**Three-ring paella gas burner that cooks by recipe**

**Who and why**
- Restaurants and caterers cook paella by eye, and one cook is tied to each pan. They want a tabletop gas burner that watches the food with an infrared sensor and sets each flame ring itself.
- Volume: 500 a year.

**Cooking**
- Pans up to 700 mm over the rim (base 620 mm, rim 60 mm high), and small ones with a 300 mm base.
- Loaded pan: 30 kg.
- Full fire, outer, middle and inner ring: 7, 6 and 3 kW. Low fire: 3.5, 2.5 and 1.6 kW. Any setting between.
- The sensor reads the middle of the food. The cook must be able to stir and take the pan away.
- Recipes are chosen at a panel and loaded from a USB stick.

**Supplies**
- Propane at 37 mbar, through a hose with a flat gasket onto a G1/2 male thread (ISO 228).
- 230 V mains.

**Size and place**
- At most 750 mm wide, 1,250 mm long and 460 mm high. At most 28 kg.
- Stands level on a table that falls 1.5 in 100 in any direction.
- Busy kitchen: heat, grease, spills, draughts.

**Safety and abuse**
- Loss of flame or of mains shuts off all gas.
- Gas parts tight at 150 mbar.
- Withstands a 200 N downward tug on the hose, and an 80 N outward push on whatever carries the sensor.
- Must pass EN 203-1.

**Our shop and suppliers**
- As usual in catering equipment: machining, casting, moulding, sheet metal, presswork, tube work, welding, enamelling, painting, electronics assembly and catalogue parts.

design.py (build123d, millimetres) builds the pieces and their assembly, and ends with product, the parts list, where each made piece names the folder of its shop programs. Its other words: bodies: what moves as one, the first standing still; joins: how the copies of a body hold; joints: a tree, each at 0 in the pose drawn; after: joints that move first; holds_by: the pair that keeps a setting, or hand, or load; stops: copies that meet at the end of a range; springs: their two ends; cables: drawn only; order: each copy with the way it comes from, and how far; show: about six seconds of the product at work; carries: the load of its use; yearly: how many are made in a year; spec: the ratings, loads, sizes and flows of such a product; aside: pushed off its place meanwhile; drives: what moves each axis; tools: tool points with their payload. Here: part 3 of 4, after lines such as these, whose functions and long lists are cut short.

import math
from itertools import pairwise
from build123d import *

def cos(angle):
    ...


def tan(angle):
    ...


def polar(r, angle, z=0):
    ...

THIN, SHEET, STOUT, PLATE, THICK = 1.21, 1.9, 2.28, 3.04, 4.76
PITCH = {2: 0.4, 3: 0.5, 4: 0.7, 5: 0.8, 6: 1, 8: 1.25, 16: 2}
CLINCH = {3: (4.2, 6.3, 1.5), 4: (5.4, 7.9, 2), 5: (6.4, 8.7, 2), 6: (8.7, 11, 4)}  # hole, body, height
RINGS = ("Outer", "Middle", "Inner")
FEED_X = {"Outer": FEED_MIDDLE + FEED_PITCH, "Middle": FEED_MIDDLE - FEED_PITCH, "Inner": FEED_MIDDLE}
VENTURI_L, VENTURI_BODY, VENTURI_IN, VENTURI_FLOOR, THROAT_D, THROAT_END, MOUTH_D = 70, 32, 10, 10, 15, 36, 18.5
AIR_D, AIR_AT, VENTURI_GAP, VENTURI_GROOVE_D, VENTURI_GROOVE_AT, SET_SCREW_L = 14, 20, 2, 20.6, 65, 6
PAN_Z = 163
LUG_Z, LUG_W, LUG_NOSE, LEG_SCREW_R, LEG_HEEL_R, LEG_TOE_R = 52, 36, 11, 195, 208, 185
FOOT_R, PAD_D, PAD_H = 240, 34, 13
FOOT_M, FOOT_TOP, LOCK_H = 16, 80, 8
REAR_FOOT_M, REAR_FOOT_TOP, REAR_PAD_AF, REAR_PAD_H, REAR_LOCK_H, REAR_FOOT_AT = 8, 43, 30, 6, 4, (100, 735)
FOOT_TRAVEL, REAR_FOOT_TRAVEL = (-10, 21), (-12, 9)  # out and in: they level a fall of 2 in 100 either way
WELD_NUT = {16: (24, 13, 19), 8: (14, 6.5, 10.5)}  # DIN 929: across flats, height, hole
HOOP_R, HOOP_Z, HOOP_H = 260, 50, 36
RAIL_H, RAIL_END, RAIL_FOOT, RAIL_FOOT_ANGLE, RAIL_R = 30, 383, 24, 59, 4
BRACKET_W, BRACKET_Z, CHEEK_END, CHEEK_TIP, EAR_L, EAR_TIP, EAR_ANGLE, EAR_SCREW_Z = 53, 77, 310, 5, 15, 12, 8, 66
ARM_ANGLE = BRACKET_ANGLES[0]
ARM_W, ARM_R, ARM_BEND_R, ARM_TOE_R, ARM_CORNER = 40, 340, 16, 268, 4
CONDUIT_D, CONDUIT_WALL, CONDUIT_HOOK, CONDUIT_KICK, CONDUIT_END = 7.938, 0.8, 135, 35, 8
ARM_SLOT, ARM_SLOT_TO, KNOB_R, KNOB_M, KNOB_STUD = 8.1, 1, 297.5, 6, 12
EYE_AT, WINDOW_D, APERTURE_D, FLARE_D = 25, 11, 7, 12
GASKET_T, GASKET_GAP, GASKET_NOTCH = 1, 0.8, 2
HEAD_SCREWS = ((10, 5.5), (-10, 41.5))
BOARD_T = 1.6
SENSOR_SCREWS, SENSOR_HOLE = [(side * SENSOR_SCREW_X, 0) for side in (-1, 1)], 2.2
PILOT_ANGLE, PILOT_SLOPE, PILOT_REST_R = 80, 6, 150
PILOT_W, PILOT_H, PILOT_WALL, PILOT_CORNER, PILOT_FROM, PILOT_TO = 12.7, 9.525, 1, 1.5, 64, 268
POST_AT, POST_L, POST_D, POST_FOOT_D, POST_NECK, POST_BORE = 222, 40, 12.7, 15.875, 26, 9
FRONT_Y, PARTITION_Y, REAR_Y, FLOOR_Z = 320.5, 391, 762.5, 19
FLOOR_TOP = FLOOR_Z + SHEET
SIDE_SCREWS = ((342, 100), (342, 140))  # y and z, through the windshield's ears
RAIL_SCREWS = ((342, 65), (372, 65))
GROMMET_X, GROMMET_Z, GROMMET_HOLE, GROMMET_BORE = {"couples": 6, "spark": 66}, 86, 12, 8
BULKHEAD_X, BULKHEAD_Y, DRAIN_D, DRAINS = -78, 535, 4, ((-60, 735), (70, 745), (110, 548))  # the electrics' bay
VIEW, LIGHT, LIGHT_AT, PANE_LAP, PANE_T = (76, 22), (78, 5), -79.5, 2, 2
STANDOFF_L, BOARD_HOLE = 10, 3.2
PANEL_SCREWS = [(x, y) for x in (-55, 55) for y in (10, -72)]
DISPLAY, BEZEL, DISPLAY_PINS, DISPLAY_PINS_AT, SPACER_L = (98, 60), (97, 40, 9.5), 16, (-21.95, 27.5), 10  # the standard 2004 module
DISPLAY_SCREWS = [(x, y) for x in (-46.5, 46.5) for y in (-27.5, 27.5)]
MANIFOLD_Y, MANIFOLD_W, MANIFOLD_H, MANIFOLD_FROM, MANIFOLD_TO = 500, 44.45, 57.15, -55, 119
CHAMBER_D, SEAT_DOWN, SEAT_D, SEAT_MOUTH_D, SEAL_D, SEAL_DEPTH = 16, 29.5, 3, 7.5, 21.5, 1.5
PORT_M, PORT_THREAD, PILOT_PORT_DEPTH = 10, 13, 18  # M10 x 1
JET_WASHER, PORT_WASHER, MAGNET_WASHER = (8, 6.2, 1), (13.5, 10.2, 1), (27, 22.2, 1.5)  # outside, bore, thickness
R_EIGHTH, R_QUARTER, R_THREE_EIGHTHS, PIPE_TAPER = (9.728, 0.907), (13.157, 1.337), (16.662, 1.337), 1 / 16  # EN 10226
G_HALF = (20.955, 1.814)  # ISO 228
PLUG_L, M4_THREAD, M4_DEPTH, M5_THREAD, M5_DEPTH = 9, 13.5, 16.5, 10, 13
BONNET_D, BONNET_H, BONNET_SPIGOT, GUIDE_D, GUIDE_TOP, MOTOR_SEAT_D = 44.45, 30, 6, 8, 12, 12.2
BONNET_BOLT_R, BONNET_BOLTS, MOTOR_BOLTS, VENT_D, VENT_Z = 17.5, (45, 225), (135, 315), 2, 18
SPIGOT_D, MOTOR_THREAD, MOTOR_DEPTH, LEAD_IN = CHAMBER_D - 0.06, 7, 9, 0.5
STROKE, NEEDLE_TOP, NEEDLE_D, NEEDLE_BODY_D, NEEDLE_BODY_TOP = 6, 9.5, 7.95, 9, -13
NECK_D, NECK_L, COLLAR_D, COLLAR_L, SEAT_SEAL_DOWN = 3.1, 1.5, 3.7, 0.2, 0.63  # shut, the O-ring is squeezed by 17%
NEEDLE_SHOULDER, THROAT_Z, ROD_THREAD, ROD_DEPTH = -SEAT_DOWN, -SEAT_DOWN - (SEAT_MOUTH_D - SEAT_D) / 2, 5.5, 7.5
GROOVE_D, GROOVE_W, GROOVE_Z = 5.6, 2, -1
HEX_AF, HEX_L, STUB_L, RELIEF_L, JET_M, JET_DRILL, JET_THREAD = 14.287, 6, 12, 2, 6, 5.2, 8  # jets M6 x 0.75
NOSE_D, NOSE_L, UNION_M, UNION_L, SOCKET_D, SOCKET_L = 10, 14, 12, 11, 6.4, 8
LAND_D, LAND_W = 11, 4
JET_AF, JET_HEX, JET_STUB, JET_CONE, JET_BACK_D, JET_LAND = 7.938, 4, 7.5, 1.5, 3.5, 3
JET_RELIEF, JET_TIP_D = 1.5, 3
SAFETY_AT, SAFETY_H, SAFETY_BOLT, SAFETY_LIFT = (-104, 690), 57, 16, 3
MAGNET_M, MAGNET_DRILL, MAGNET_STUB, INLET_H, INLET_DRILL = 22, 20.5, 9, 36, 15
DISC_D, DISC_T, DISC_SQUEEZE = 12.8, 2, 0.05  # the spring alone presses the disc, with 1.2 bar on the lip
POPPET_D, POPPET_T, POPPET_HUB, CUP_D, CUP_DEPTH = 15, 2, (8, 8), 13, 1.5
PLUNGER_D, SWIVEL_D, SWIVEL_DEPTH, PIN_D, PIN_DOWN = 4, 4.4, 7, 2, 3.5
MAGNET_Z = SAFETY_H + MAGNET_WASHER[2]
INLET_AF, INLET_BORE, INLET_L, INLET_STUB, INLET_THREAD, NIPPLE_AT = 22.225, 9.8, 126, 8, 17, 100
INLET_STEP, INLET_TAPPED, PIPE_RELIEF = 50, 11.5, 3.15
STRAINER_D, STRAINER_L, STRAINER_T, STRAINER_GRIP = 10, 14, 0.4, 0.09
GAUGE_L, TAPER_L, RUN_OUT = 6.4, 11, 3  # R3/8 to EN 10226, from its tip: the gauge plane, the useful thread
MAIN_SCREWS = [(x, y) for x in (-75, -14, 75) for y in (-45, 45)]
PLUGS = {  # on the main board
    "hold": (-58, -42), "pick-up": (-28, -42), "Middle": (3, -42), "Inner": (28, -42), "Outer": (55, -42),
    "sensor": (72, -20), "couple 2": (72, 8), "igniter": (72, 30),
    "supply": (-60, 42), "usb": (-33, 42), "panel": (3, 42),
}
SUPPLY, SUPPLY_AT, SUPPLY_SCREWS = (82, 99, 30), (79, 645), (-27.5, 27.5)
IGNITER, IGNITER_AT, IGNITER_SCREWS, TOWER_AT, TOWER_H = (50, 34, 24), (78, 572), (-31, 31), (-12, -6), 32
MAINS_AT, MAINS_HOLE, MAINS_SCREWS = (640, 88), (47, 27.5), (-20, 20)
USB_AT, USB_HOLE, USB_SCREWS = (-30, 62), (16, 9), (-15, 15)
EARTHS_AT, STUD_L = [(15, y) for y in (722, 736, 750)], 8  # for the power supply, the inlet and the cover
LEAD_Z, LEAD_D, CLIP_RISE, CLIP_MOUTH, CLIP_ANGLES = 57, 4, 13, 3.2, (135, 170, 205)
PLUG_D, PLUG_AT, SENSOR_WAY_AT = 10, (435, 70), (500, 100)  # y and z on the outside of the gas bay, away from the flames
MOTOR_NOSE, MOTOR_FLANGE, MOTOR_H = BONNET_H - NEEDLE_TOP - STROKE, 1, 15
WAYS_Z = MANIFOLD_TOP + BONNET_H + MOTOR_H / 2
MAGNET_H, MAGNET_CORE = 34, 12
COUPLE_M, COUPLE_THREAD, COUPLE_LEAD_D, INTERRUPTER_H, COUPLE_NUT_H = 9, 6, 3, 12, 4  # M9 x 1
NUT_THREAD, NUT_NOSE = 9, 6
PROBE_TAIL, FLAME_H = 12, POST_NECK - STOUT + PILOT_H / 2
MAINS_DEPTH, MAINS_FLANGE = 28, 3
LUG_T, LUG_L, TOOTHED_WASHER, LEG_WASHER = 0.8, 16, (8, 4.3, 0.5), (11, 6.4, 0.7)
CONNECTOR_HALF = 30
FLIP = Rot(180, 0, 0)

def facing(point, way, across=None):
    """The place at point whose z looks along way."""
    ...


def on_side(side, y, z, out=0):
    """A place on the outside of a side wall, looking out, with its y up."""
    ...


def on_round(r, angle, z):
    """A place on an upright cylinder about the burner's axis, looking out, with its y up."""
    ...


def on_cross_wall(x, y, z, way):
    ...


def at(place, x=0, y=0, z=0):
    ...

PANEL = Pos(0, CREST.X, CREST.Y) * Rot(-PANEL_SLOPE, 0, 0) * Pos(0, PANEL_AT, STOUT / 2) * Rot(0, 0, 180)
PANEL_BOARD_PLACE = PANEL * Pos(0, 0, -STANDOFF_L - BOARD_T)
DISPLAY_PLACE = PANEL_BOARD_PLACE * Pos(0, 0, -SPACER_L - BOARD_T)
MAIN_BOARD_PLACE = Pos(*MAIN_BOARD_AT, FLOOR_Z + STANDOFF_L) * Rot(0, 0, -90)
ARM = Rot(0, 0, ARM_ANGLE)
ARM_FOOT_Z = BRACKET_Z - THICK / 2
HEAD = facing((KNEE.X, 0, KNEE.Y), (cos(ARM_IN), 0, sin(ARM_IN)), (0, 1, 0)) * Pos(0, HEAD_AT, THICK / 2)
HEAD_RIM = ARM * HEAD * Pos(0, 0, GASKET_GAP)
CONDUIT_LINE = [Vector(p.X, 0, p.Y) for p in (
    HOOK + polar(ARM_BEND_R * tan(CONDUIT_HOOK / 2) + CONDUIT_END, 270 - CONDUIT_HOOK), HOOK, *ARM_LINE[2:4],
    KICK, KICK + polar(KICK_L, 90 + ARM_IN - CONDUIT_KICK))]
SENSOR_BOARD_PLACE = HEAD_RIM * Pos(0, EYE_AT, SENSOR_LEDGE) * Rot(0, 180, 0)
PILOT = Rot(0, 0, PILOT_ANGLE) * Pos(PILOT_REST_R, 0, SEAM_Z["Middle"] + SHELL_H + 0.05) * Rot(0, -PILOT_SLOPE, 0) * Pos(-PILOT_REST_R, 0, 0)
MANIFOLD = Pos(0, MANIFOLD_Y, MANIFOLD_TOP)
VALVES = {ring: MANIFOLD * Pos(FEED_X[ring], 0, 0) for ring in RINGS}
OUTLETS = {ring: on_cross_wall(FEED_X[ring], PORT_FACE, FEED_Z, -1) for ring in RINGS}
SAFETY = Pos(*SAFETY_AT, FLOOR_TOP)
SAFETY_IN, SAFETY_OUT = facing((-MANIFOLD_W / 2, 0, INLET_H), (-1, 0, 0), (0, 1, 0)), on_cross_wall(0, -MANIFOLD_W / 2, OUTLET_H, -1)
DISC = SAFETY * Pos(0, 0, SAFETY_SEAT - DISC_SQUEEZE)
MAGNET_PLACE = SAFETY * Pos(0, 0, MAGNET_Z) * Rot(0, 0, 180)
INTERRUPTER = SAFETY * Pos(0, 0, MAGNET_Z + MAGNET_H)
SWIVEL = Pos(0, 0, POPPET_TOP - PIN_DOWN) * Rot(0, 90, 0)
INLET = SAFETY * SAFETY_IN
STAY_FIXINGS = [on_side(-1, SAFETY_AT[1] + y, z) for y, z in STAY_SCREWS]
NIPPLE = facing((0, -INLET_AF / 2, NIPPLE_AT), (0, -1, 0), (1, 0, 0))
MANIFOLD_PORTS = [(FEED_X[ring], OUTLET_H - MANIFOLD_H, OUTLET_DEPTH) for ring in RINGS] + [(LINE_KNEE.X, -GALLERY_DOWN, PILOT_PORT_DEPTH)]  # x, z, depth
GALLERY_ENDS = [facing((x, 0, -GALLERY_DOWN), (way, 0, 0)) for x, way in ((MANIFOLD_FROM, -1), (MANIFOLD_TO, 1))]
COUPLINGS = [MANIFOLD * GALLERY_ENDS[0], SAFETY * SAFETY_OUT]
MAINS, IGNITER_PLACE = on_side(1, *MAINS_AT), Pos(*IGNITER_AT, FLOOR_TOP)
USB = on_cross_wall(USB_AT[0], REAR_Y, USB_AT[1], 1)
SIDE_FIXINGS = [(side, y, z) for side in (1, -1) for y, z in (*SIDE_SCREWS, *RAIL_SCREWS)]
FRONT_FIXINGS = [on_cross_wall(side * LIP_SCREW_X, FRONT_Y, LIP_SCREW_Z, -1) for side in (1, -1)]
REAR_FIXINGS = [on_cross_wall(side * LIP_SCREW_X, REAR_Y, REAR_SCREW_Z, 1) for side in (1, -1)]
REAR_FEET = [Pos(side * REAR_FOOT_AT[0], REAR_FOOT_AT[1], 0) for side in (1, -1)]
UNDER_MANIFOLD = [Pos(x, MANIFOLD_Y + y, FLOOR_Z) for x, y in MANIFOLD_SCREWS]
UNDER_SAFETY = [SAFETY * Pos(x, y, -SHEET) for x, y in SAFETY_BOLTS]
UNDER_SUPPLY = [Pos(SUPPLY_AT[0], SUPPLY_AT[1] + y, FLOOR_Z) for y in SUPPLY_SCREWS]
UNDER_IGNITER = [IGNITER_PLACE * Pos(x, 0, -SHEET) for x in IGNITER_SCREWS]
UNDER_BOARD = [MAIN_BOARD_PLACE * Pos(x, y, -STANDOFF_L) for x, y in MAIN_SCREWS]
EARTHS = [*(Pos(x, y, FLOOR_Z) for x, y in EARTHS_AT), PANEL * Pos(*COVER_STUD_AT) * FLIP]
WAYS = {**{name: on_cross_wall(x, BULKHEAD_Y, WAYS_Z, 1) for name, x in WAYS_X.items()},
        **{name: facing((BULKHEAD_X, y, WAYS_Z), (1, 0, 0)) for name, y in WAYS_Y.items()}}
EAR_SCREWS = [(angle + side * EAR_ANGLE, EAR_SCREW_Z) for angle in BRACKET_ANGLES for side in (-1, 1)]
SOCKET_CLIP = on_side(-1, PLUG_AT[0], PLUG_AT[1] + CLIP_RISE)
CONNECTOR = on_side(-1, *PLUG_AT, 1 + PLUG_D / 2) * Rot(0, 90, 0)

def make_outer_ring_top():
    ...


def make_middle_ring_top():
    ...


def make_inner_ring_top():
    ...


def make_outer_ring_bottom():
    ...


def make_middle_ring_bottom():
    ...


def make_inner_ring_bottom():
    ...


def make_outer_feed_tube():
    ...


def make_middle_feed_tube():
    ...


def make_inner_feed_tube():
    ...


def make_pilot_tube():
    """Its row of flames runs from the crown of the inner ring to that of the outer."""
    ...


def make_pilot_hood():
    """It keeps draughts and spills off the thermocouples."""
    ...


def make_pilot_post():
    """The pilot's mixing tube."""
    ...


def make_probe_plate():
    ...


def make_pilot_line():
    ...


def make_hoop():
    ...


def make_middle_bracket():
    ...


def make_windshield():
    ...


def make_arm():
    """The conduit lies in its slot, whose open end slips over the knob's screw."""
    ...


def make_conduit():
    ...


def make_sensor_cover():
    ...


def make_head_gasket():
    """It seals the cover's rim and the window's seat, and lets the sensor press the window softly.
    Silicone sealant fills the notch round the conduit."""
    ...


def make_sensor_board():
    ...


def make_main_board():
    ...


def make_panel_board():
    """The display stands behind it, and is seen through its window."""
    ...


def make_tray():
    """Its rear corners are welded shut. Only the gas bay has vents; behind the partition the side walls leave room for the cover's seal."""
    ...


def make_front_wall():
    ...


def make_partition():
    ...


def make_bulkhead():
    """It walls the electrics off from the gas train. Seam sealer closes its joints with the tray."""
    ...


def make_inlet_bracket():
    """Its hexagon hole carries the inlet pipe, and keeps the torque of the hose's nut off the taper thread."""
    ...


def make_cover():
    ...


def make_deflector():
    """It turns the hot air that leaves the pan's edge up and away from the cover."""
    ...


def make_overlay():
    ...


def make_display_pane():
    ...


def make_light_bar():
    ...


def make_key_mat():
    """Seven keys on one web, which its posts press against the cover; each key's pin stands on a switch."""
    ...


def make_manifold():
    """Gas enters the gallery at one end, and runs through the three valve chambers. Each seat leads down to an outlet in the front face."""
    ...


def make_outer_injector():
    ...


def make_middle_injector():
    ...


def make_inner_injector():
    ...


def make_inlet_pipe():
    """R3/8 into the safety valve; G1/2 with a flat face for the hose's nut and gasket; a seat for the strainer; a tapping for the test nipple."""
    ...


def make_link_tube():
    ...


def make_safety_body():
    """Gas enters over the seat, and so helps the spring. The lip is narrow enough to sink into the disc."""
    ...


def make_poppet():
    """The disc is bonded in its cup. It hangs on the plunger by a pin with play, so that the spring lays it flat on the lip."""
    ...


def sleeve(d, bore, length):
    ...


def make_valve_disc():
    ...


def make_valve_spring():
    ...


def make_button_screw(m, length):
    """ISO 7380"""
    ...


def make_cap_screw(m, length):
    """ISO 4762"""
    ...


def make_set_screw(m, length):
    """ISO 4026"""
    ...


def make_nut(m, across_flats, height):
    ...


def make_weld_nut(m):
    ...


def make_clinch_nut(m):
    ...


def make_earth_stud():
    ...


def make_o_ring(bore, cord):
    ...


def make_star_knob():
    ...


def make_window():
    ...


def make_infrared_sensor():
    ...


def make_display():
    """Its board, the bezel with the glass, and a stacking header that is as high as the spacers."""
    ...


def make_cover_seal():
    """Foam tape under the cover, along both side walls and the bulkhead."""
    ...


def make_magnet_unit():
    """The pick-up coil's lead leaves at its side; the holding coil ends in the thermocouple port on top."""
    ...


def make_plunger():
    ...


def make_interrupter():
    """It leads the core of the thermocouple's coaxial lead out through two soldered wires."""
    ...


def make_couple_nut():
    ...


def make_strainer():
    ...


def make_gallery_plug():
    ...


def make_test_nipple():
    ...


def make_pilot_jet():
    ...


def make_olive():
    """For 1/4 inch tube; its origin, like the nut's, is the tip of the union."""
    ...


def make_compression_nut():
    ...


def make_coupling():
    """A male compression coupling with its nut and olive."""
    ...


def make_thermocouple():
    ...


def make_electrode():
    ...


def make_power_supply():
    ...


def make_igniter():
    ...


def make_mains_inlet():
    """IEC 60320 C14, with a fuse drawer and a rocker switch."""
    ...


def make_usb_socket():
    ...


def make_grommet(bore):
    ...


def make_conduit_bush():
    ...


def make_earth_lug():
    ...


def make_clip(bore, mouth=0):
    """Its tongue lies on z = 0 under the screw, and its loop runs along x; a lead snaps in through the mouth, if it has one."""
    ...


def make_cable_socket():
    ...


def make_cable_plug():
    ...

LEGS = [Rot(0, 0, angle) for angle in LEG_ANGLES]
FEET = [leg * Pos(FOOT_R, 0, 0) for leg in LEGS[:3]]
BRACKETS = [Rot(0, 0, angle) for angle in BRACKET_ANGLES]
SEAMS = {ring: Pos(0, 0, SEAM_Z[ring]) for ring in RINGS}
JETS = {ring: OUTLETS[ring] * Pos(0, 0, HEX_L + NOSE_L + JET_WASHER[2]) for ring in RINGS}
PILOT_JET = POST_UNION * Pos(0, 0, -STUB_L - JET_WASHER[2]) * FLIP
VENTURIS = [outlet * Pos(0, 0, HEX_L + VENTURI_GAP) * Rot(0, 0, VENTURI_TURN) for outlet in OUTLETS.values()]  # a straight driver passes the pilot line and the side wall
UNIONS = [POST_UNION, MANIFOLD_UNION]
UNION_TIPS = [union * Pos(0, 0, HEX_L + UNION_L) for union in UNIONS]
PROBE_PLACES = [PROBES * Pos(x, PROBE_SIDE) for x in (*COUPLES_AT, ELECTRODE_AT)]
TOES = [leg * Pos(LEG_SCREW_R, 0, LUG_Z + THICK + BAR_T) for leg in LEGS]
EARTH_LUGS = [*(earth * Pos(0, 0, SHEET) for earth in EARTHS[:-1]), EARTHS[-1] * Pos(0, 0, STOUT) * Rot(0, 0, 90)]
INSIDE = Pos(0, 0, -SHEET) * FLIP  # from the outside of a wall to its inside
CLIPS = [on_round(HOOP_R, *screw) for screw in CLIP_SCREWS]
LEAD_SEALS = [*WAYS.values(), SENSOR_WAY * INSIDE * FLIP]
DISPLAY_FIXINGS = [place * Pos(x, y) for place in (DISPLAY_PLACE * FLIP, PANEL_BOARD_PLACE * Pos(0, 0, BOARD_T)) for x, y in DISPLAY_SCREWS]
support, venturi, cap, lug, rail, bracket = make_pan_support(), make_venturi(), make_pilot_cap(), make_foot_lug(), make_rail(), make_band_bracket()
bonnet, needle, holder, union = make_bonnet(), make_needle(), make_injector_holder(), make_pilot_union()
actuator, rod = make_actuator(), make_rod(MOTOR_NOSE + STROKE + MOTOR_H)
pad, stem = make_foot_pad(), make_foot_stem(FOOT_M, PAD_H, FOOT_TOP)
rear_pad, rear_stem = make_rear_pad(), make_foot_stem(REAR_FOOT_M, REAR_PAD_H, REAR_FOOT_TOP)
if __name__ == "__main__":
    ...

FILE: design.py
    weld_nut, rear_weld_nut = make_weld_nut(FOOT_M), make_weld_nut(REAR_FOOT_M)
    lock_nut, rear_lock_nut = make_nut(FOOT_M, 24, LOCK_H), make_nut(REAR_FOOT_M, 13, REAR_LOCK_H)
    leg_nut, probe_nut, earth_nut = make_nut(6, 10, 5.2), make_nut(JET_M, 10, 3), make_nut(4, 7, 3.2)
    clinch = {m: make_clinch_nut(m) for m in CLINCH}
    button = {size: make_button_screw(*size) for size in ((3, 6), (3, 8), (3, 10), (4, 8), (5, 8), (5, 10))}
    socket = {size: make_cap_screw(*size) for size in ((2, 5), (3, 6), (4, 40), (6, 16))}
    set_screw = make_set_screw(4, SET_SCREW_L)
    body_seal, stem_seal, seat_seal, venturi_seal = make_o_ring(16, 2), make_o_ring(5.5, 1.5), make_o_ring(3, 1.5), make_o_ring(20, 1.5)
    standoff, spacer, stud, earth_lug = sleeve(CLINCH[3][0], 3, STANDOFF_L), make_nut(3, 5.5, SPACER_L), make_earth_stud(), make_earth_lug()
    grommet, lead_seal, clip = make_grommet(GROMMET_BORE), make_grommet(LEAD_D + 0.2), make_clip(LEAD_D + 0.4, CLIP_MOUTH)
    couple, olive, compression_nut, coupling, bush = make_thermocouple(), make_olive(), make_compression_nut(), make_coupling(), make_conduit_bush()
    jet_washer, port_washer, toothed_washer, leg_washer = (sleeve(*size) for size in (JET_WASHER, PORT_WASHER, TOOTHED_WASHER, LEG_WASHER))
    assembly = Compound(children=[
        SEAMS["Outer"] * make_outer_ring_top(),  # Outer ring top-1
        SEAMS["Outer"] * make_outer_ring_bottom(),  # Outer ring bottom-1
        SEAMS["Middle"] * make_middle_ring_top(),  # Middle ring top-1
        SEAMS["Middle"] * make_middle_ring_bottom(),  # Middle ring bottom-1
        SEAMS["Inner"] * make_inner_ring_top(),  # Inner ring top-1
        SEAMS["Inner"] * make_inner_ring_bottom(),  # Inner ring bottom-1
        Location() * make_outer_feed_tube(),  # Outer feed tube-1
        Location() * make_middle_feed_tube(),  # Middle feed tube-1
        Location() * make_inner_feed_tube(),  # Inner feed tube-1
        *[leg * support for leg in LEGS],  # Pan support
        PILOT * make_pilot_tube(),  # Pilot tube-1
        *[PILOT * facing((x, 0, PILOT_H / 2), (way, 0, 0), (0, 1, 0)) * cap for x, way in ((PILOT_FROM, -1), (PILOT_TO, 1))],  # Pilot cap
        PILOT * Pos(0, 0, PILOT_H) * make_pilot_hood(),  # Pilot hood-1
        PILOT * Pos(POST_AT, 0, 0) * make_pilot_post(),  # Pilot post-1
        PILOT * Pos(0, 0, -POST_NECK) * make_probe_plate(),  # Probe plate-1
        *[place * couple for place in PROBE_PLACES[:2]],  # Thermocouple
        PROBE_PLACES[2] * make_electrode(),  # Electrode-1
        *[place * probe_nut for place in PROBE_PLACES],  # Probe nut
        *[place * union for place in UNIONS],  # Pilot union
        PILOT_JET * make_pilot_jet(),  # Pilot jet-1
        Location() * make_pilot_line(),  # Pilot line-1
        *[tip * olive for tip in UNION_TIPS],  # Olive
        *[tip * compression_nut for tip in UNION_TIPS],  # Compression nut
        Location() * make_hoop(),  # Hoop-1
        *[leg * Pos(0, 0, LUG_Z) * lug for leg in LEGS],  # Foot lug
        *[foot * Pos(0, 0, LUG_Z + THICK) * Rot(0, 0, 30) * weld_nut for foot in FEET],  # Weld nut
        *[foot * pad for foot in FEET],  # Foot pad
        *[foot * stem for foot in FEET],  # Foot stem
        *[foot * Pos(0, 0, LUG_Z) * FLIP * Rot(0, 0, 30) * lock_nut for foot in FEET],  # Lock nut
        *[leg * Pos(LEG_SCREW_R, 0, LUG_Z) * FLIP * socket[6, 16] for leg in LEGS],  # Leg screw
        *[toe * leg_washer for toe in TOES],  # Leg washer
        *[toe * Pos(0, 0, LEG_WASHER[2]) * leg_nut for toe in TOES],  # Leg nut
        *[Pos(0, 0, HOOP_Z + RAIL_H / 2) * Rot(0, turn, 0) * rail for turn in (0, 180)],  # Rail
        Location() * make_windshield(),  # Windshield-1
        *[place * bracket for place in BRACKETS[:2]],  # Band bracket
        BRACKETS[2] * make_middle_bracket(),  # Middle bracket-1
        ARM * Pos(KNOB_R, 0, BRACKET_Z + PLATE) * clinch[KNOB_M],  # Bracket nut-1
        *[on_round(HOOP_R + PLATE, angle, z) * button[5, 8] for angle, z in EAR_SCREWS],  # Bracket screw
        ARM * make_arm(),  # Arm-1
        ARM * make_conduit(),  # Conduit-1
        *[ARM * facing(end, end - before) * bush for end, before in (CONDUIT_LINE[:2], CONDUIT_LINE[:-3:-1])],  # Conduit bush
        ARM * Pos(KNOB_R, 0, BRACKET_Z - THICK) * FLIP * make_star_knob(),  # Star knob-1
        HEAD_RIM * make_sensor_cover(),  # Sensor cover-1
        HEAD_RIM * Pos(0, 0, -(GASKET_GAP + GASKET_T) / 2) * make_head_gasket(),  # Head gasket-1
        ARM * HEAD * Pos(0, EYE_AT, 0) * make_window(),  # Window-1
        SENSOR_BOARD_PLACE * make_sensor_board(),  # Sensor board-1
        SENSOR_BOARD_PLACE * Pos(0, 0, BOARD_T) * make_infrared_sensor(),  # Infrared sensor-1
        *[SENSOR_BOARD_PLACE * Pos(x, y, BOARD_T) * socket[2, 5] for x, y in SENSOR_SCREWS],  # Sensor screw
        *[ARM * HEAD * Pos(x, y, -THICK) * FLIP * button[3, 10] for x, y in HEAD_SCREWS],  # Head screw
        *[place * clip for place in CLIPS],  # Cable clip
        SOCKET_CLIP * make_clip(PLUG_D),  # Socket clip-1
        SOCKET_CLIP * INSIDE * clinch[4],  # Clip nut-1
        *[place * Pos(0, 0, 2) * button[4, 8] for place in (*CLIPS, SOCKET_CLIP)],  # Clip screw
        CONNECTOR * make_cable_socket(),  # Cable socket-1
        CONNECTOR * make_cable_plug(),  # Cable plug-1
        Location() * make_tray(),  # Tray-1
        Location() * make_front_wall(),  # Front wall-1
        Location() * make_partition(),  # Partition-1
        Location() * make_bulkhead(),  # Bulkhead-1
        *[place * lead_seal for place in LEAD_SEALS],  # Lead seal
        *[on_side(*fixing) * INSIDE * clinch[5] for fixing in SIDE_FIXINGS],  # Side nut
        *[on_side(side, y, z, SHEET) * button[5, 8] for side in (1, -1) for y, z in SIDE_SCREWS],  # Band screw
        *[on_side(side, y, z, PLATE) * button[5, 8] for side in (1, -1) for y, z in RAIL_SCREWS],  # Rail screw
        *[place * INSIDE * clinch[5] for place in FRONT_FIXINGS + REAR_FIXINGS],  # Cover nut
        *[on_cross_wall(x, y, GROMMET_Z, 1) * grommet for y in (FRONT_Y, PARTITION_Y) for x in GROMMET_X.values()],  # Grommet
        *[foot * Pos(0, 0, FLOOR_TOP) * rear_weld_nut for foot in REAR_FEET],  # Rear weld nut
        *[foot * rear_pad for foot in REAR_FEET],  # Rear pad
        *[foot * rear_stem for foot in REAR_FEET],  # Rear stem
        *[foot * Pos(0, 0, FLOOR_Z) * FLIP * rear_lock_nut for foot in REAR_FEET],  # Rear lock nut
        MANIFOLD * make_manifold(),  # Manifold-1
        *[place * FLIP * button[5, 10] for place in UNDER_MANIFOLD],  # Manifold screw
        MANIFOLD * GALLERY_ENDS[1] * make_gallery_plug(),  # Gallery plug-1
        *[valve * Pos(0, 0, -SEAL_DEPTH / 2) * body_seal for valve in VALVES.values()],  # Body seal
        *[valve * bonnet for valve in VALVES.values()],  # Bonnet
        *[valve * Pos(polar(BONNET_BOLT_R, angle, BONNET_H)) * socket[4, 40] for valve in VALVES.values() for angle in BONNET_BOLTS],  # Bonnet screw
        *[valve * needle for valve in VALVES.values()],  # Needle
        *[valve * Pos(0, 0, GROOVE_Z) * stem_seal for valve in VALVES.values()],  # Stem seal
        *[valve * Pos(0, 0, NEEDLE_SHOULDER - SEAT_SEAL_DOWN) * seat_seal for valve in VALVES.values()],  # Seat seal
        *[valve * Pos(0, 0, BONNET_H) * actuator for valve in VALVES.values()],  # Actuator
        *[valve * Pos(0, 0, NEEDLE_TOP) * rod for valve in VALVES.values()],  # Actuator rod
        *[valve * Pos(polar(BONNET_BOLT_R, angle, BONNET_H + MOTOR_FLANGE)) * socket[3, 6] for valve in VALVES.values() for angle in MOTOR_BOLTS],  # Actuator screw
        *[place * FLIP * port_washer for place in (*UNIONS, *OUTLETS.values())],  # Port washer
        *[outlet * holder for outlet in OUTLETS.values()],  # Injector holder
        JETS["Outer"] * make_outer_injector(),  # Outer injector-1
        JETS["Middle"] * make_middle_injector(),  # Middle injector-1
        JETS["Inner"] * make_inner_injector(),  # Inner injector-1
        *[jet * FLIP * jet_washer for jet in (*JETS.values(), PILOT_JET)],  # Jet washer
        *[place * venturi for place in VENTURIS],  # Venturi
        *[place * Pos(0, 0, VENTURI_GROOVE_AT) * venturi_seal for place in VENTURIS],  # Venturi seal
        *[place * on_round(LAND_D / 2 + SET_SCREW_L, 90, VENTURI_FLOOR / 2) * set_screw for place in VENTURIS],  # Set screw
        *[place * coupling for place in COUPLINGS],  # Coupling
        Location() * make_link_tube(),  # Link tube-1
        SAFETY * make_safety_body(),  # Safety body-1
        *[place * FLIP * button[5, 10] for place in UNDER_SAFETY],  # Safety screw
        SAFETY * Pos(0, 0, SAFETY_H) * sleeve(*MAGNET_WASHER),  # Magnet washer-1
        MAGNET_PLACE * make_magnet_unit(),  # Magnet unit-1

        INTERRUPTER * make_interrupter(),  # Interrupter-1
        INTERRUPTER * Pos(0, 0, INTERRUPTER_H) * make_couple_nut(),  # Couple nut-1
        DISC * make_plunger(),  # Plunger-1
        DISC * SWIVEL * Pos(0, 0, -POPPET_HUB[0] / 2) * sleeve(PIN_D, PIN_D - 0.8, POPPET_HUB[0]),  # Poppet pin-1
        DISC * make_poppet(),  # Poppet-1
        DISC * make_valve_disc(),  # Valve disc-1
        DISC * Pos(0, 0, DISC_T + POPPET_T) * make_valve_spring(),  # Valve spring-1
        INLET * make_inlet_pipe(),  # Inlet pipe-1
        INLET * NIPPLE * make_test_nipple(),  # Test nipple-1
        INLET * Pos(0, 0, INLET_L - LEAD_IN) * make_strainer(),  # Strainer-1
        Location() * make_inlet_bracket(),  # Inlet bracket-1
        *[place * INSIDE * clinch[5] for place in STAY_FIXINGS],  # Inlet nut
        *[place * Pos(0, 0, PLATE) * button[5, 8] for place in STAY_FIXINGS],  # Inlet screw
        Pos(*SUPPLY_AT, FLOOR_TOP) * make_power_supply(),  # Power supply-1
        *[place * FLIP * button[3, 6] for place in UNDER_SUPPLY],  # Supply screw
        IGNITER_PLACE * make_igniter(),  # Igniter-1
        *[place * FLIP * clinch[4] for place in UNDER_IGNITER],  # Igniter nut
        *[place * Pos(0, 0, SHEET + 2.5) * button[4, 8] for place in UNDER_IGNITER],  # Igniter screw
        MAINS * make_mains_inlet(),  # Mains inlet-1
        *[MAINS * Pos(0, y) * INSIDE * clinch[3] for y in MAINS_SCREWS],  # Mains nut
        *[MAINS * Pos(0, y, MAINS_FLANGE) * button[3, 8] for y in MAINS_SCREWS],  # Mains screw
        USB * Pos(0, 0, -SHEET) * make_usb_socket(),  # USB socket-1
        *[USB * Pos(x, 0) * button[3, 6] for x in USB_SCREWS],  # USB screw
        *[place * stud for place in EARTHS],  # Earth stud
        *[place * earth_lug for place in EARTH_LUGS],  # Earth lug
        *[place * Pos(0, 0, LUG_T) * toothed_washer for place in EARTH_LUGS],  # Toothed washer
        *[place * Pos(0, 0, LUG_T + TOOTHED_WASHER[2]) * earth_nut for place in EARTH_LUGS],  # Earth nut
        *[place * standoff for place in UNDER_BOARD + [PANEL * Pos(x, y) * FLIP for x, y in PANEL_SCREWS]],  # Standoff
        MAIN_BOARD_PLACE * make_main_board(),  # Main board-1
        *[MAIN_BOARD_PLACE * Pos(x, y, BOARD_T) * button[3, 6] for x, y in MAIN_SCREWS],  # Board screw
        Location() * make_cover(),  # Cover-1
        Location() * make_cover_seal(),  # Cover seal-1
        Location() * make_deflector(),  # Deflector-1
        *[place * Pos(0, 0, STOUT + SHEET) * button[5, 10] for place in FRONT_FIXINGS],  # Front screw
        *[place * Pos(0, 0, STOUT) * button[5, 8] for place in REAR_FIXINGS],  # Rear screw
        PANEL * make_overlay(),  # Overlay-1
        PANEL * Pos(0, 0, -PANE_T) * make_display_pane(),  # Display pane-1
        PANEL * Pos(0, LIGHT_AT, -PANE_T) * make_light_bar(),  # Light bar-1
        PANEL * Pos(0, 0, -STOUT) * make_key_mat(),  # Key mat-1
        PANEL_BOARD_PLACE * make_panel_board(),  # Panel board-1
        DISPLAY_PLACE * make_display(),  # Display-1
        *[DISPLAY_PLACE * Pos(x, y, BOARD_T) * spacer for x, y in DISPLAY_SCREWS],  # Display spacer
        *[place * button[3, 6] for place in DISPLAY_FIXINGS],  # Display screw
        *[PANEL_BOARD_PLACE * Pos(x, y) * FLIP * button[3, 6] for x, y in PANEL_SCREWS],  # Panel screw
    ])


# ---------------------------------------------------------------- product
def made(name, material, finish, **more):
    return {name: {"folder": name.lower().replace(" ", "_"), "material": material, "finish": finish, **more}}


def standard(size, finish, *names):
    return {name: {"bought": size, "finish": finish} for name in names}


def unit(name, sold_as, material, finish, grams, *threads):
    return {name: {"bought": sold_as, "material": material, "finish": finish, "grams": grams, **({"threads": list(threads)} if threads else {})}}


def thread(male, d, pitch, start, end):
    """From one point to another; a number is a height on the piece's axis."""
    start, end = ([0, 0, p] if isinstance(p, (int, float)) else list(p) for p in (start, end))
    return {"male": male, "d": d, "pitch": pitch, "from": start, "to": end}


def copies(name, last, first=1):
    return [f"{name}-{k}" for k in range(first, last + 1)]


def put(names, way=None, travel=30):
    step = {"put": [names] if isinstance(names, str) else names}
    return step if way is None else {**step, "from": list(way), "travel": travel}


def each(name, places, travel=20, first=1):
    """A step for each copy, which comes along the z of its place."""
    return [put(f"{name}-{k}", out(place), travel) for k, place in enumerate(places, first)]


def group(name, *steps):
    return {"group": name, "steps": list(steps)}


def out(place):
    return Plane(place).z_dir


def lead(d, finish, *corners):
    """A cable along corners, which it rounds on four diameters where there is room."""
    corners = [Vector(p) for p in corners]
    through = []
    for k, (a, b) in enumerate(pairwise(corners)):
        way, length = (b - a).normalized(), (b - a).length
        turns = [way.get_angle(a - corners[k - 1]) if k else 0, way.get_angle(corners[k + 2] - b) if k + 2 < len(corners) else 0]
        cuts = [4 * d * tan(turn / 2) for turn in turns]
        share = min(1, length / (sum(cuts) + 1e-9))
        ends = [a + way * (cuts[0] * share), b - way * (cuts[1] * share)]
        through += [["frame", list(p), list(way)] for p in (ends if (ends[1] - ends[0]).length > 1 else ends[k + 2 == len(corners):][:1])]
    return {"d": d, "finish": finish, "through": through}


def plug(name, height=50):
    """The last two corners of a lead that comes down on a header of the main board."""
    return at(MAIN_BOARD_PLACE, *PLUGS[name], height), at(MAIN_BOARD_PLACE, *PLUGS[name], BOARD_T + 7)


def supply_terminal(k, back=0):
    return Vector(SUPPLY_AT[0] + 30 - 9.5 * k, SUPPLY_AT[1] + SUPPLY[1] / 2 + back, FLOOR_TOP + 14)


def from_probe(place):
    return at(place, z=-PROBE_TAIL), at(place, z=(GROMMET_Z - 6 - place.position.Z) / cos(PILOT_SLOPE))


def through_walls(x, start=FRONT_Y - 40):
    """From y = start through the grommets of front wall and partition."""
    return (x, start, GROMMET_Z), (x, PARTITION_Y + 22, GROMMET_Z)


def through_bulkhead(name, before, after=24):
    return at(WAYS[name], z=-before), at(WAYS[name], z=after)


def to_lug(k):
    return at(EARTH_LUGS[k], 2 * LUG_L, 0, 2.5), at(EARTH_LUGS[k], LUG_L, 0, 2.5)


UP, DOWN, FRONT, BACK = (0, 0, 1), (0, 0, -1), (0, -1, 0), (0, 1, 0)
ENAMEL, BLACK, STAINLESS, BLACK_SCREW = "#0b0b0c glossy paint", "#262626 paint", "stainless steel", "blackened steel"
DC01, S235, S355, S304 = "steel DC01", "mild steel S235", "structural steel S355", "stainless steel 304"
BRASS, ALUMINIUM = "brass C360", "aluminium 6061-T6"
ACTUATOR = "captive stepper linear actuator 26 mm, lead screw 0.025 mm a step, 40 N, 24 V chopped 0.15 A, with end-of-stroke Hall switch"
MAGNET = "gas safety magnet unit M22x1.5, pick-up coil 24 V 6 W, thermocouple holding coil 5 mV 0.25 A"
FOOT, REAR_FOOT, LEAD_CONNECTOR = "levelling foot M16x67, pad 34", "levelling foot M8x37, hexagon pad 30", "M8 cable connector, 4 poles, keyed"
PORT_STUB, JET_STUB_THREAD, ROD_TIP = thread(True, PORT_M, 1, -RELIEF_L, -STUB_L), thread(True, JET_M, 0.75, -JET_RELIEF, -JET_STUB), thread(True, 3, 0.5, 0, 1 - ROD_THREAD)
COUPLE_STUB = thread(True, COUPLE_M, 1, 0, -COUPLE_THREAD)
FRAME_FEET = [(f"foot {k}", FEET[k - 1], FOOT_M, f"Foot pad-{k}", f"Foot stem-{k}", f"Lock nut-{k}", f"Foot lug-{k}", FOOT_TRAVEL, LUG_Z - LOCK_H - PAD_H) for k in (1, 2, 3)]
HOUSING_FEET = [(f"rear foot {k}", REAR_FEET[k - 1], REAR_FOOT_M, f"Rear pad-{k}", f"Rear stem-{k}", f"Rear lock nut-{k}", "Tray-1", REAR_FOOT_TRAVEL, FLOOR_Z - REAR_LOCK_H - REAR_PAD_H) for k in (1, 2)]
NUMBERED = list(enumerate(RINGS, 1))
VALVE_NAMES = {ring: f"{ring.lower()} valve" for ring in RINGS}
ARM_OUTWARD, HEAD_OUT, PANEL_OUT, PILOT_UP = polar(1, ARM_ANGLE), out(ARM * HEAD), out(PANEL), out(PILOT)
PILOT_ALONG = Plane(PILOT).x_dir
SIDES = [on_side(*fixing) for fixing in SIDE_FIXINGS]
CONDUIT = [at(ARM, *p) for p in CONDUIT_LINE]
BUSH_WAYS = [(CONDUIT[0] - CONDUIT[1]).normalized(), (CONDUIT[-1] - CONDUIT[-2]).normalized()]
HOOK_CENTRE = Vector(ARM_R - ARM_BEND_R, ARM_FOOT_Z + ARM_BEND_R)
HOOK_CORNERS = [at(ARM, p.X, 0, p.Y) for p in (HOOK_CENTRE + polar(ARM_BEND_R / cos(CONDUIT_HOOK / 4), -k * CONDUIT_HOOK / 4) for k in (1, 3))]
LEAD_R = HOOP_R + 1 + LEAD_D / 2 + 0.2
GAS = {"of": "propane gas", "bar": 0.037, "in": list(at(INLET, z=INLET_L - 3))}
MAINS_POLES = [MAINS * Pos(x, y, -MAINS_DEPTH) for x, y in ((14, 7), (6, -7), (-12, 0))]
FLOOR_STANDOFFS, COVER_STANDOFFS = copies("Standoff", len(MAIN_SCREWS)), copies("Standoff", len(MAIN_SCREWS) + len(PANEL_SCREWS), len(MAIN_SCREWS) + 1)

product = {
    "name": "Smart paella gas burner, three rings",
    "yearly": 500,
    "pieces": {
        **{k: v for ring in RINGS for part in ("ring top", "ring bottom") for k, v in made(f"{ring} {part}", DC01, ENAMEL).items()},
        **{k: v for ring in RINGS for k, v in made(f"{ring} feed tube", S235, ENAMEL).items()},
        **made("Venturi", ALUMINIUM, "aluminium"),
        **made("Pan support", S235, ENAMEL),
        **made("Pilot tube", S235, ENAMEL),
        **made("Pilot cap", DC01, ENAMEL),
        **made("Pilot hood", DC01, ENAMEL),
        **made("Pilot post", S235, ENAMEL, threads=[thread(False, PORT_M, 1, -POST_L, PORT_THREAD - POST_L)]),
        **made("Probe plate", DC01, ENAMEL),
        **made("Pilot union", BRASS, "brass", threads=[PORT_STUB, thread(True, UNION_M, 1, HEX_L + RELIEF_L, HEX_L + UNION_L), thread(False, JET_M, 0.75, -STUB_L, JET_THREAD - STUB_L)]),
        **made("Pilot line", "copper", "copper"),
        **made("Hoop", S235, BLACK),
        **made("Foot lug", S235, BLACK),
        **made("Rail", S235, BLACK),
        **made("Windshield", DC01, BLACK),
        **made("Band bracket", S235, BLACK),
        **made("Middle bracket", S235, BLACK),
        **made("Arm", S355, BLACK),
        **made("Conduit", S235, BLACK),
        **made("Head gasket", "silicone", "black rubber"),
        **made("Sensor cover", ALUMINIUM, "#141414 paint"),
        **made("Sensor board", "FR4", "green"),
        **made("Tray", DC01, BLACK),
        **made("Front wall", DC01, BLACK),
        **made("Partition", DC01, BLACK),
        **made("Bulkhead", DC01, BLACK),
        **made("Inlet bracket", S235, BLACK),
        **made("Cover", DC01, BLACK),
        **made("Deflector", DC01, BLACK),
        **made("Overlay", "PET", "#35343a plastic"),
        **made("Display pane", "acrylic", "clear"),
        **made("Light bar", "acrylic", "white plastic"),
        **made("Key mat", "silicone", "grey rubber"),
        **made("Panel board", "FR4", "green"),
        **made("Main board", "FR4", "green"),
        **made("Manifold", ALUMINIUM, "aluminium", threads=[thread(False, PORT_M, 1, (x, -MANIFOLD_W / 2, z), (x, PORT_THREAD - MANIFOLD_W / 2, z)) for x, z, _ in MANIFOLD_PORTS]),
        **made("Bonnet", ALUMINIUM, "aluminium"),
        **made("Needle", BRASS, "brass"),
        **made("Injector holder", BRASS, "brass", threads=[PORT_STUB, thread(False, JET_M, 0.75, HEX_L + NOSE_L, HEX_L + NOSE_L - JET_THREAD)]),
        **{k: v for ring in RINGS for k, v in made(f"{ring} injector", BRASS, "brass", threads=[JET_STUB_THREAD]).items()},
        **made("Link tube", "copper", "copper"),
        **made("Safety body", ALUMINIUM, "aluminium", threads=[thread(False, *R_THREE_EIGHTHS, at(SAFETY_IN), at(SAFETY_IN, z=-INLET_TAPPED))]),
        **made("Poppet", BRASS, "brass"),
        **made("Valve disc", "rubber NBR", "black rubber"),
        **made("Valve spring", S304, STAINLESS),
        **made("Inlet pipe", BRASS, "brass", threads=[thread(True, *R_THREE_EIGHTHS, TAPER_L - INLET_STUB, -INLET_STUB), thread(True, *G_HALF, INLET_L - INLET_THREAD + PIPE_RELIEF, INLET_L)]),
        **standard("ISO7380 M5x8", BLACK_SCREW, "Bracket screw", "Band screw", "Rail screw", "Rear screw", "Inlet screw"),
        **standard("ISO7380 M5x10", BLACK_SCREW, "Manifold screw", "Safety screw", "Front screw"),
        **standard("ISO7380 M4x8", BLACK_SCREW, "Clip screw", "Igniter screw"),
        **standard("ISO7380 M3x10", BLACK_SCREW, "Head screw"),
        **standard("ISO7380 M3x8", BLACK_SCREW, "Mains screw"),
        **standard("ISO7380 M3x6", STAINLESS, "Supply screw", "USB screw", "Board screw", "Panel screw", "Display screw"),
        **standard("ISO4762 M6x16", STAINLESS, "Leg screw"),
        **standard("ISO4762 M4x40", STAINLESS, "Bonnet screw"),
        **standard("ISO4762 M3x6", STAINLESS, "Actuator screw"),
        **standard("ISO4762 M2x5", STAINLESS, "Sensor screw"),
        **standard(f"ISO4026 M4x{SET_SCREW_L}", STAINLESS, "Set screw"),
        **standard("ISO4035 M16", STAINLESS, "Lock nut"),
        **standard("ISO4035 M8", STAINLESS, "Rear lock nut"),
        **standard("ISO4035 M6x0.75", "brass", "Probe nut"),
        **standard("ISO4032 M6", STAINLESS, "Leg nut"),
        **standard("ISO4032 M4", STAINLESS, "Earth nut"),
        **standard(f"CLINCH M{KNOB_M}", "zinc steel", "Bracket nut"),
        **standard("CLINCH M5", "zinc steel", "Side nut", "Cover nut", "Inlet nut"),
        **standard("CLINCH M4", "zinc steel", "Igniter nut", "Clip nut"),
        **standard("CLINCH M3", "zinc steel", "Mains nut"),
        **standard(f"STANDOFF M3x{STANDOFF_L}", "zinc steel", "Standoff"),
        **standard(f"STUD M4x{STUD_L}", "zinc steel", "Earth stud"),
        **{name: {"bought": f"ORING {size}", "material": material, "finish": "black rubber"} for name, size, material in (
            ("Body seal", "16x2", "rubber NBR"), ("Stem seal", "5.5x1.5", "rubber NBR"), ("Seat seal", "3x1.5", "rubber NBR"), ("Venturi seal", "20x1.5", "rubber FKM"))},
        **unit("Weld nut", "weld nut DIN 929 M16", S235, BLACK, 28, thread(False, FOOT_M, PITCH[FOOT_M], -1, WELD_NUT[FOOT_M][1])),
        **unit("Rear weld nut", "weld nut DIN 929 M8", S235, BLACK, 6, thread(False, REAR_FOOT_M, PITCH[REAR_FOOT_M], -1, WELD_NUT[REAR_FOOT_M][1])),
        **unit("Foot pad", FOOT, "PA6-GF30", "black plastic", 14),
        **unit("Foot stem", FOOT, S304, STAINLESS, 101, thread(True, FOOT_M, PITCH[FOOT_M], PAD_H, FOOT_TOP)),
        **unit("Rear pad", REAR_FOOT, "PA6-GF30", "black plastic", 7),
        **unit("Rear stem", REAR_FOOT, S304, STAINLESS, 16, thread(True, REAR_FOOT_M, PITCH[REAR_FOOT_M], REAR_PAD_H, REAR_FOOT_TOP)),
        **unit("Star knob", "star knob screw 32 mm, M6x12", "bakelite", "black plastic", 16, thread(True, KNOB_M, PITCH[KNOB_M], 0, -KNOB_STUD)),
        **unit("Window", "germanium infrared window, conical, 11 x 2, 250 C", "glass", "dark grey glass", 0.7),
        **unit("Infrared sensor", "MLX90641 infrared thermopile array, 110 degrees, TO-39, 3.3 V, to 125 C", "nickel silver", "nickel", 1),
        **unit("Display", "LCD module 2004, 4 x 20 characters, 98 x 60, backlit, 3.3 V, with stacking header", "glass", "#9fd8ff plastic", 75),
        **unit("Display spacer", f"hexagon spacer M3x{SPACER_L}, tapped through", BRASS, "nickel", 1.6, thread(False, 3, PITCH[3], 0, SPACER_L)),
        **unit("Actuator", ACTUATOR, DC01, "zinc steel", 42),
        **unit("Actuator rod", ACTUATOR, S304, STAINLESS, 4, ROD_TIP),
        **unit("Magnet unit", MAGNET, "brass CW617N", "brass", 130, thread(True, MAGNET_M, 1.5, 0, -MAGNET_STUB),
               thread(False, COUPLE_M, 1, MAGNET_H, MAGNET_H - COUPLE_THREAD - 1)),
        **unit("Plunger", MAGNET, "stainless steel 430", STAINLESS, 3),
        **unit("Poppet pin", f"spring pin ISO 8752 {PIN_D}x{POPPET_HUB[0]}", "stainless spring steel 301", STAINLESS, 0.1),
        **unit("Interrupter", "thermocouple interrupter M9x1, with two soldered leads of 1.5 mm2", BRASS, "brass", 14, COUPLE_STUB,
               thread(False, COUPLE_M, 1, INTERRUPTER_H, INTERRUPTER_H - COUPLE_THREAD - 1)),
        **unit("Couple nut", "split nut M9x1 for a thermocouple's coaxial lead", BRASS, "brass", 5, COUPLE_STUB),
        **unit("Strainer", f"push-in gas strainer {STRAINER_D} x {STRAINER_L}, mesh 0.15", S304, STAINLESS, 0.5),
        **unit("Gallery plug", "pipe plug DIN 906 R1/4", BRASS, "brass", 8, thread(True, *R_QUARTER, 0, -PLUG_L)),
        **unit("Coupling", "male compression coupling R1/4, with nut and olive for 3/8 inch tube", BRASS, "brass", 34, thread(True, *R_QUARTER, 0, -PLUG_L)),
        **unit("Test nipple", "gas pressure test nipple R1/8", BRASS, "brass", 9, thread(True, *R_EIGHTH, 0, -5)),
        **unit("Pilot jet", "pilot jet M6x0.75, two bores of 0.27", BRASS, "brass", 2, thread(True, JET_M, 0.75, 0, -JET_STUB)),
        **unit("Olive", "compression olive for 1/4 inch tube", BRASS, "brass", 1),
        **unit("Compression nut", "compression nut M12x1 for 1/4 inch tube", BRASS, "brass", 10, thread(False, UNION_M, 1, -NUT_THREAD, 1.5)),
        **unit("Thermocouple", "flame thermocouples M6x0.75, 25 mV, set of two: one with a coaxial lead, one with stranded leads and a plug", "copper", "copper", 8, thread(True, JET_M, 0.75, -STOUT, 6)),
        **unit("Electrode", "spark electrode M6x0.75, alumina", "ceramic", "white ceramic", 4, thread(True, JET_M, 0.75, -STOUT, 6)),
        **unit("Power supply", "enclosed power supply 230 V to 24 V 35 W", "aluminium 5052-H32", "aluminium", 230, *[thread(False, 3, PITCH[3], (0, y, 0), (0, y, 5)) for y in SUPPLY_SCREWS]),
        **unit("Igniter", "spark igniter module 24 V 2 W, 15 kV, with earth tab", "PBT-GF30 V0", "black plastic", 70),
        **unit("Mains inlet", "IEC C14 appliance inlet with two-pole switch and fuse, 250 V 2 A", "PA6-GF30 V0", "black plastic", 35),
        **unit("USB socket", "USB A panel socket with lead", "PVC", "black plastic", 18, *[thread(False, 3, PITCH[3], (x, 0, 0), (x, 0, -6)) for x in USB_SCREWS]),
        **unit("Earth lug", "ring terminal M4", "copper", "tin", 1),
        **unit("Toothed washer", "toothed lock washer DIN 6797 A 4.3", "spring steel", "zinc steel", 0.2),
        **unit("Leg washer", "toothed lock washer DIN 6797 A 6.4", S304, STAINLESS, 0.3),
        **unit("Jet washer", "sealing washer 6 x 8", "aluminium 1050-H14", "aluminium", 0.1),
        **unit("Port washer", "sealing washer DIN 7603 A 10 x 13.5", "aluminium 1050-H14", "aluminium", 0.2),
        **unit("Magnet washer", "sealing washer DIN 7603 A 22 x 27", "aluminium 1050-H14", "aluminium", 0.8),
        **unit("Conduit bush", "silicone cable bush 4.4 x 6.5", "silicone", "black rubber", 0.2),
        **unit("Grommet", "silicone grommet 8 x 12", "silicone", "black rubber", 0.6),
        **unit("Lead seal", "silicone membrane grommet 12, for leads of 3 to 4", "silicone", "black rubber", 0.8),
        **unit("Cover seal", "self-adhesive closed-cell EPDM foam tape, 8 wide and 3 thick", "foam", "black rubber", 4),
        **unit("Cable clip", "open spring clip for a lead of 4", S304, BLACK_SCREW, 3),
        **unit("Socket clip", "P-clip 10", S304, BLACK_SCREW, 4),
        **unit("Cable socket", LEAD_CONNECTOR, "brass CW617N", "black plastic", 10),
        **unit("Cable plug", LEAD_CONNECTOR, "brass CW617N", "black plastic", 10),
    },
    "bodies": {
        "frame": ["Hoop-1"],
        **{f"{ring.lower()} needle": [f"{name}-{k}" for name in ("Needle", "Actuator rod", "Stem seal", "Seat seal")] for k, ring in NUMBERED},
        "poppet": ["Poppet-1", "Plunger-1", "Poppet pin-1", "Valve disc-1"],
        **{name: [pad, stem] for name, _, _, pad, stem, *_ in FRAME_FEET + HOUSING_FEET},
        **{f"{name} nut": [nut] for name, _, _, _, _, nut, *_ in FRAME_FEET + HOUSING_FEET},
    },
    "joins": [
        # The shells' flanges are fused along their edges by TIG on a turntable; the rest of the burner is TIG welded in a jig, then enamelled as one.
        # The ports are blown clear before firing. The tubes' mouths, the toes, the probe plate and the spark's spot stay bare.
        *[[f"{ring} ring top-1", f"{ring} ring bottom-1", "weld"] for ring in RINGS],
        *[[f"{ring} feed tube-1", f"{ring} ring bottom-1", "weld"] for ring in RINGS],
        *[[support, f"{ring} ring top-1", "weld"] for support in copies("Pan support", 6) for ring in RINGS],
        *[["Pilot tube-1", other, "weld"] for other in ("Pilot cap-1", "Pilot cap-2", "Pilot hood-1", "Pilot post-1", "Middle ring top-1", "Inner ring top-1")],
        ["Probe plate-1", "Pilot post-1", "weld"],
        *[[olive, "Pilot line-1", "crimp"] for olive in copies("Olive", 2)],
        *[[coupling, "Link tube-1", "crimp"] for coupling in copies("Coupling", 2)],
        # Anaerobic compound seals the pipe threads (EN 751-1), and locks the threads that move.
        *[[male, female, "glue"] for male, female in (
            ("Inlet pipe-1", "Safety body-1"), ("Test nipple-1", "Inlet pipe-1"), ("Coupling-2", "Safety body-1"), ("Coupling-1", "Manifold-1"), ("Gallery plug-1", "Manifold-1"),
            *((f"Actuator rod-{k}", f"Needle-{k}") for k, _ in NUMBERED))],
        ["Valve disc-1", "Poppet-1", "glue"],
        ["Poppet pin-1", "Poppet-1", "press"],
        ["Strainer-1", "Inlet pipe-1", "press"],
        *[["Hoop-1", other, "weld"] for other in copies("Foot lug", 6) + copies("Rail", 2)],
        *[[f"Weld nut-{k}", f"Foot lug-{k}", "weld"] for k in (1, 2, 3)],
        *[[bracket, "Windshield-1", "weld"] for bracket in ("Band bracket-1", "Band bracket-2", "Middle bracket-1")],
        ["Conduit-1", "Arm-1", "weld"],
        *[[other, "Tray-1", "weld"] for other in ("Front wall-1", "Partition-1", "Bulkhead-1", *copies("Rear weld nut", 2))],
        *[[bush, "Conduit-1", "press"] for bush in copies("Conduit bush", 2)],
        ["Bracket nut-1", "Band bracket-1", "press"],
        *[[nut, "Tray-1", "press"] for nut in copies("Side nut", 8) + copies("Cover nut", 4, 3) + copies("Inlet nut", 4) + ["Clip nut-1"]
          + copies("Igniter nut", 2) + copies("Mains nut", 2) + FLOOR_STANDOFFS + copies("Earth stud", 3)],
        *[[nut, "Front wall-1", "press"] for nut in copies("Cover nut", 2)],
        *[[nut, "Cover-1", "press"] for nut in COVER_STANDOFFS + ["Earth stud-4"]],
        *[["Overlay-1", other, "glue"] for other in ("Cover-1", "Display pane-1", "Light bar-1")],
        ["Key mat-1", "Cover-1", "glue"],  # round its rim, against spills
        ["Cover seal-1", "Cover-1", "glue"],
        ["Display-1", "Panel board-1", "solder"],
        ["Infrared sensor-1", "Sensor board-1", "solder"],
        ["Cable socket-1", "Socket clip-1", "clamp"],
    ],
    "joints": [
        *[{"name": VALVE_NAMES[ring], "type": "slide", "on": "frame", "moves": f"{ring.lower()} needle", "at": list(VALVES[ring].position), "axis": UP, "range": [0, STROKE]} for ring in RINGS],
        {"name": "safety valve", "type": "slide", "on": "frame", "moves": "poppet", "at": list(at(SAFETY, z=SAFETY_H)), "axis": UP, "range": [0, SAFETY_LIFT]},
        *[joint for name, place, m, _, _, nut, seat, (drop, rise), run in FRAME_FEET + HOUSING_FEET for joint in (
            {"name": name, "type": "screw", "on": "frame", "moves": name, "at": list(place.position), "axis": UP, "pitch": PITCH[m],
             "range": [360 * drop / PITCH[m], 360 * rise / PITCH[m]], "after": {f"{name} lock": -360 * rise / PITCH[m]}, "holds_by": [nut, seat]},
            {"name": f"{name} lock", "type": "screw", "on": name, "moves": f"{name} nut", "at": list(place.position), "axis": UP, "pitch": PITCH[m],
             "range": [-360 * run / PITCH[m], 0]})],
    ],
    "stops": [
        *[{"joint": VALVE_NAMES[ring], "at": lift, "between": pair} for k, ring in NUMBERED
          for lift, pair in ((0, [f"Needle-{k}", "Manifold-1"]), (STROKE, [f"Needle-{k}", f"Actuator-{k}"]))],
        {"joint": "safety valve", "at": 0, "between": ["Valve disc-1", "Safety body-1"]},
        {"joint": "safety valve", "at": SAFETY_LIFT, "between": ["Plunger-1", "Magnet unit-1"]},
    ],
    "springs": [{"copy": "Valve spring-1", "from": ["poppet", list(at(DISC, z=DISC_T + POPPET_T))], "to": ["frame", list(at(SAFETY, z=MAGNET_Z - MAGNET_STUB))]}],
    "drives": [
        *[{"joint": VALVE_NAMES[ring], "by": [f"Actuator-{k}", f"Actuator rod-{k}"], "rated": 25, "peak": 40, "speed": 5} for k, ring in NUMBERED],
        {"joint": "safety valve", "by": ["Magnet unit-1", "Plunger-1"], "rated": 4, "peak": 6, "speed": 60},
    ],
    "tools": [{"on": "Pan support-1", "at": [0, 0, PAN_Z], "payload_kg": 30}],
    "carries": [{"on": copies("Pan support", 6), "newtons": 300}],
    # Rails: 230 V, 0.3 A from the inlet through its fuse and switch to the power supply; 24 V, 1.5 A from that to the main board;
    # 5 V, 1 A from the board's step-down converter (USB, panel); 3.3 V, 0.15 A from a regulator on each board (controller, sensors, display).
    # Each actuator: one A4954 double bridge, 0.15 A a phase, and an input for its Hall switch, by a seven-core lead. Igniter (0.1 A): a MOSFET, by a two-core lead.
    # Pick-up coil (0.25 A, a two-core lead): two relay contacts on its plus side and a MOSFET on its minus side, which the controller proves open before each start.
    # A timer lets that relay close for 9 s, and only while all three Hall switches report their needles shut; after that only the flame holds the safety valve.
    # Thermocouple 1 is screwed to the holding coil through the interrupter, whose leads two MOSFETs in series close: the loop has 53 milliohms, and needs 13 of its 25 mV.
    # Thermocouple 2 goes to the flame amplifier, which reads a broken lead as no flame. The mains switch, the watchdog and the loss of flame each shut the safety valve.
    # Infrared sensor and panel: an I2C bus each, by a four-core and a six-core lead. No two plugs on the main board are alike; those that don't pass a seal are fitted behind it.
    # The spark returns through burner, frame and tray to the igniter's earth tab, which lies under its screw.
    # The sensor's lead is PTFE in glass braid (250 C), the spark's silicone; the leads to the cover are long enough to stand it beside the tray.
    "cables": [
        *[lead(2.4, colour, at(pole), at(pole, z=-14 - 6 * k), supply_terminal(k, 22) + Vector(-4 * k, 0, 40), supply_terminal(k, 22), supply_terminal(k))
          for k, (pole, colour) in enumerate(zip(MAINS_POLES, ("brown plastic", "blue plastic")))],
        lead(2.4, "green plastic", at(MAINS_POLES[2]), at(MAINS_POLES[2], z=-44), at(EARTH_LUGS[1], 34, 0, 60), *to_lug(1)),
        lead(2.4, "green plastic", supply_terminal(2), supply_terminal(2, 28), *to_lug(0)),
        lead(2.4, "green plastic", *to_lug(3)[::-1], at(EARTH_LUGS[3], 34, 0, 30), (112, 705, 100), (112, 740, 70), (70, 725, 90), at(EARTH_LUGS[2], 34, 0, 45), *to_lug(2)),
        *[lead(2, colour, supply_terminal(k), supply_terminal(k, 40 - 7 * k), (45, 734.5 - 7 * k, 60), *[p + Vector(0, 4 * (3.5 - k), 0) for p in plug("supply", 32)])
          for k, colour in ((3, "black plastic"), (4, "red plastic"))],
        *[lead(LEAD_D, "grey plastic", at(VALVES[ring], 0, 18, BONNET_H + MOTOR_H / 2), (FEED_X[ring], plug(ring)[0].Y, WAYS_Z), *plug(ring, height))
          for ring, height in (("Outer", 50), ("Inner", 65), ("Middle", 80))],
        lead(3, "red plastic", at(MAGNET_PLACE, 0, 16, MAGNET_H - 8), *through_bulkhead("pick-up", BULKHEAD_X - SAFETY_AT[0], 20), *plug("pick-up", 45)),
        lead(LEAD_D, "red plastic", at(INTERRUPTER, 9, 0, WAYS_Z - INTERRUPTER.position.Z), at(WAYS["hold"], z=22), *plug("hold", 45)),
        lead(COUPLE_LEAD_D, "copper", *from_probe(PROBE_PLACES[0]), *through_walls(GROMMET_X["couples"] - 1.7, 188),
             at(INTERRUPTER, 0, -220, 32), at(INTERRUPTER, z=32), at(INTERRUPTER, z=INTERRUPTER_H - COUPLE_THREAD)),
        lead(COUPLE_LEAD_D, "white plastic", *from_probe(PROBE_PLACES[1]), *through_walls(GROMMET_X["couples"] + 1.7, 196), *through_bulkhead("couples", 70), *plug("couple 2", 45)),
        lead(4, "red rubber", *from_probe(PROBE_PLACES[2]), *through_walls(GROMMET_X["spark"]), at(WAYS["spark"], z=-70),
             at(IGNITER_PLACE, *TOWER_AT, WAYS_Z - FLOOR_TOP), at(IGNITER_PLACE, *TOWER_AT, TOWER_H)),
        lead(3, "red plastic", at(IGNITER_PLACE, -IGNITER[0] / 2, 8, 18), at(IGNITER_PLACE, -42, 8, 18), at(IGNITER_PLACE, -46, 4, 49), *plug("igniter", 41)),
        lead(LEAD_D, "black rubber", CONDUIT[-1] + BUSH_WAYS[1] * 11, *CONDUIT[-2:1:-1], *HOOK_CORNERS, CONDUIT[0] + BUSH_WAYS[0] * 11,
             polar(296, ARM_ANGLE - 8, 88), polar(LEAD_R + 4, CLIP_ANGLES[2] + 10.5, LEAD_Z), *[polar(LEAD_R / cos(3.5), CLIP_ANGLES[2] + 3.5 - 7 * k, LEAD_Z) for k in range(12)],
             (-142, 240, LEAD_Z), at(CONNECTOR, 0, 0, CONNECTOR_HALF + 60) + Vector(-6, 0, 0), at(CONNECTOR, z=CONNECTOR_HALF + 20), at(CONNECTOR, z=CONNECTOR_HALF + 6)),
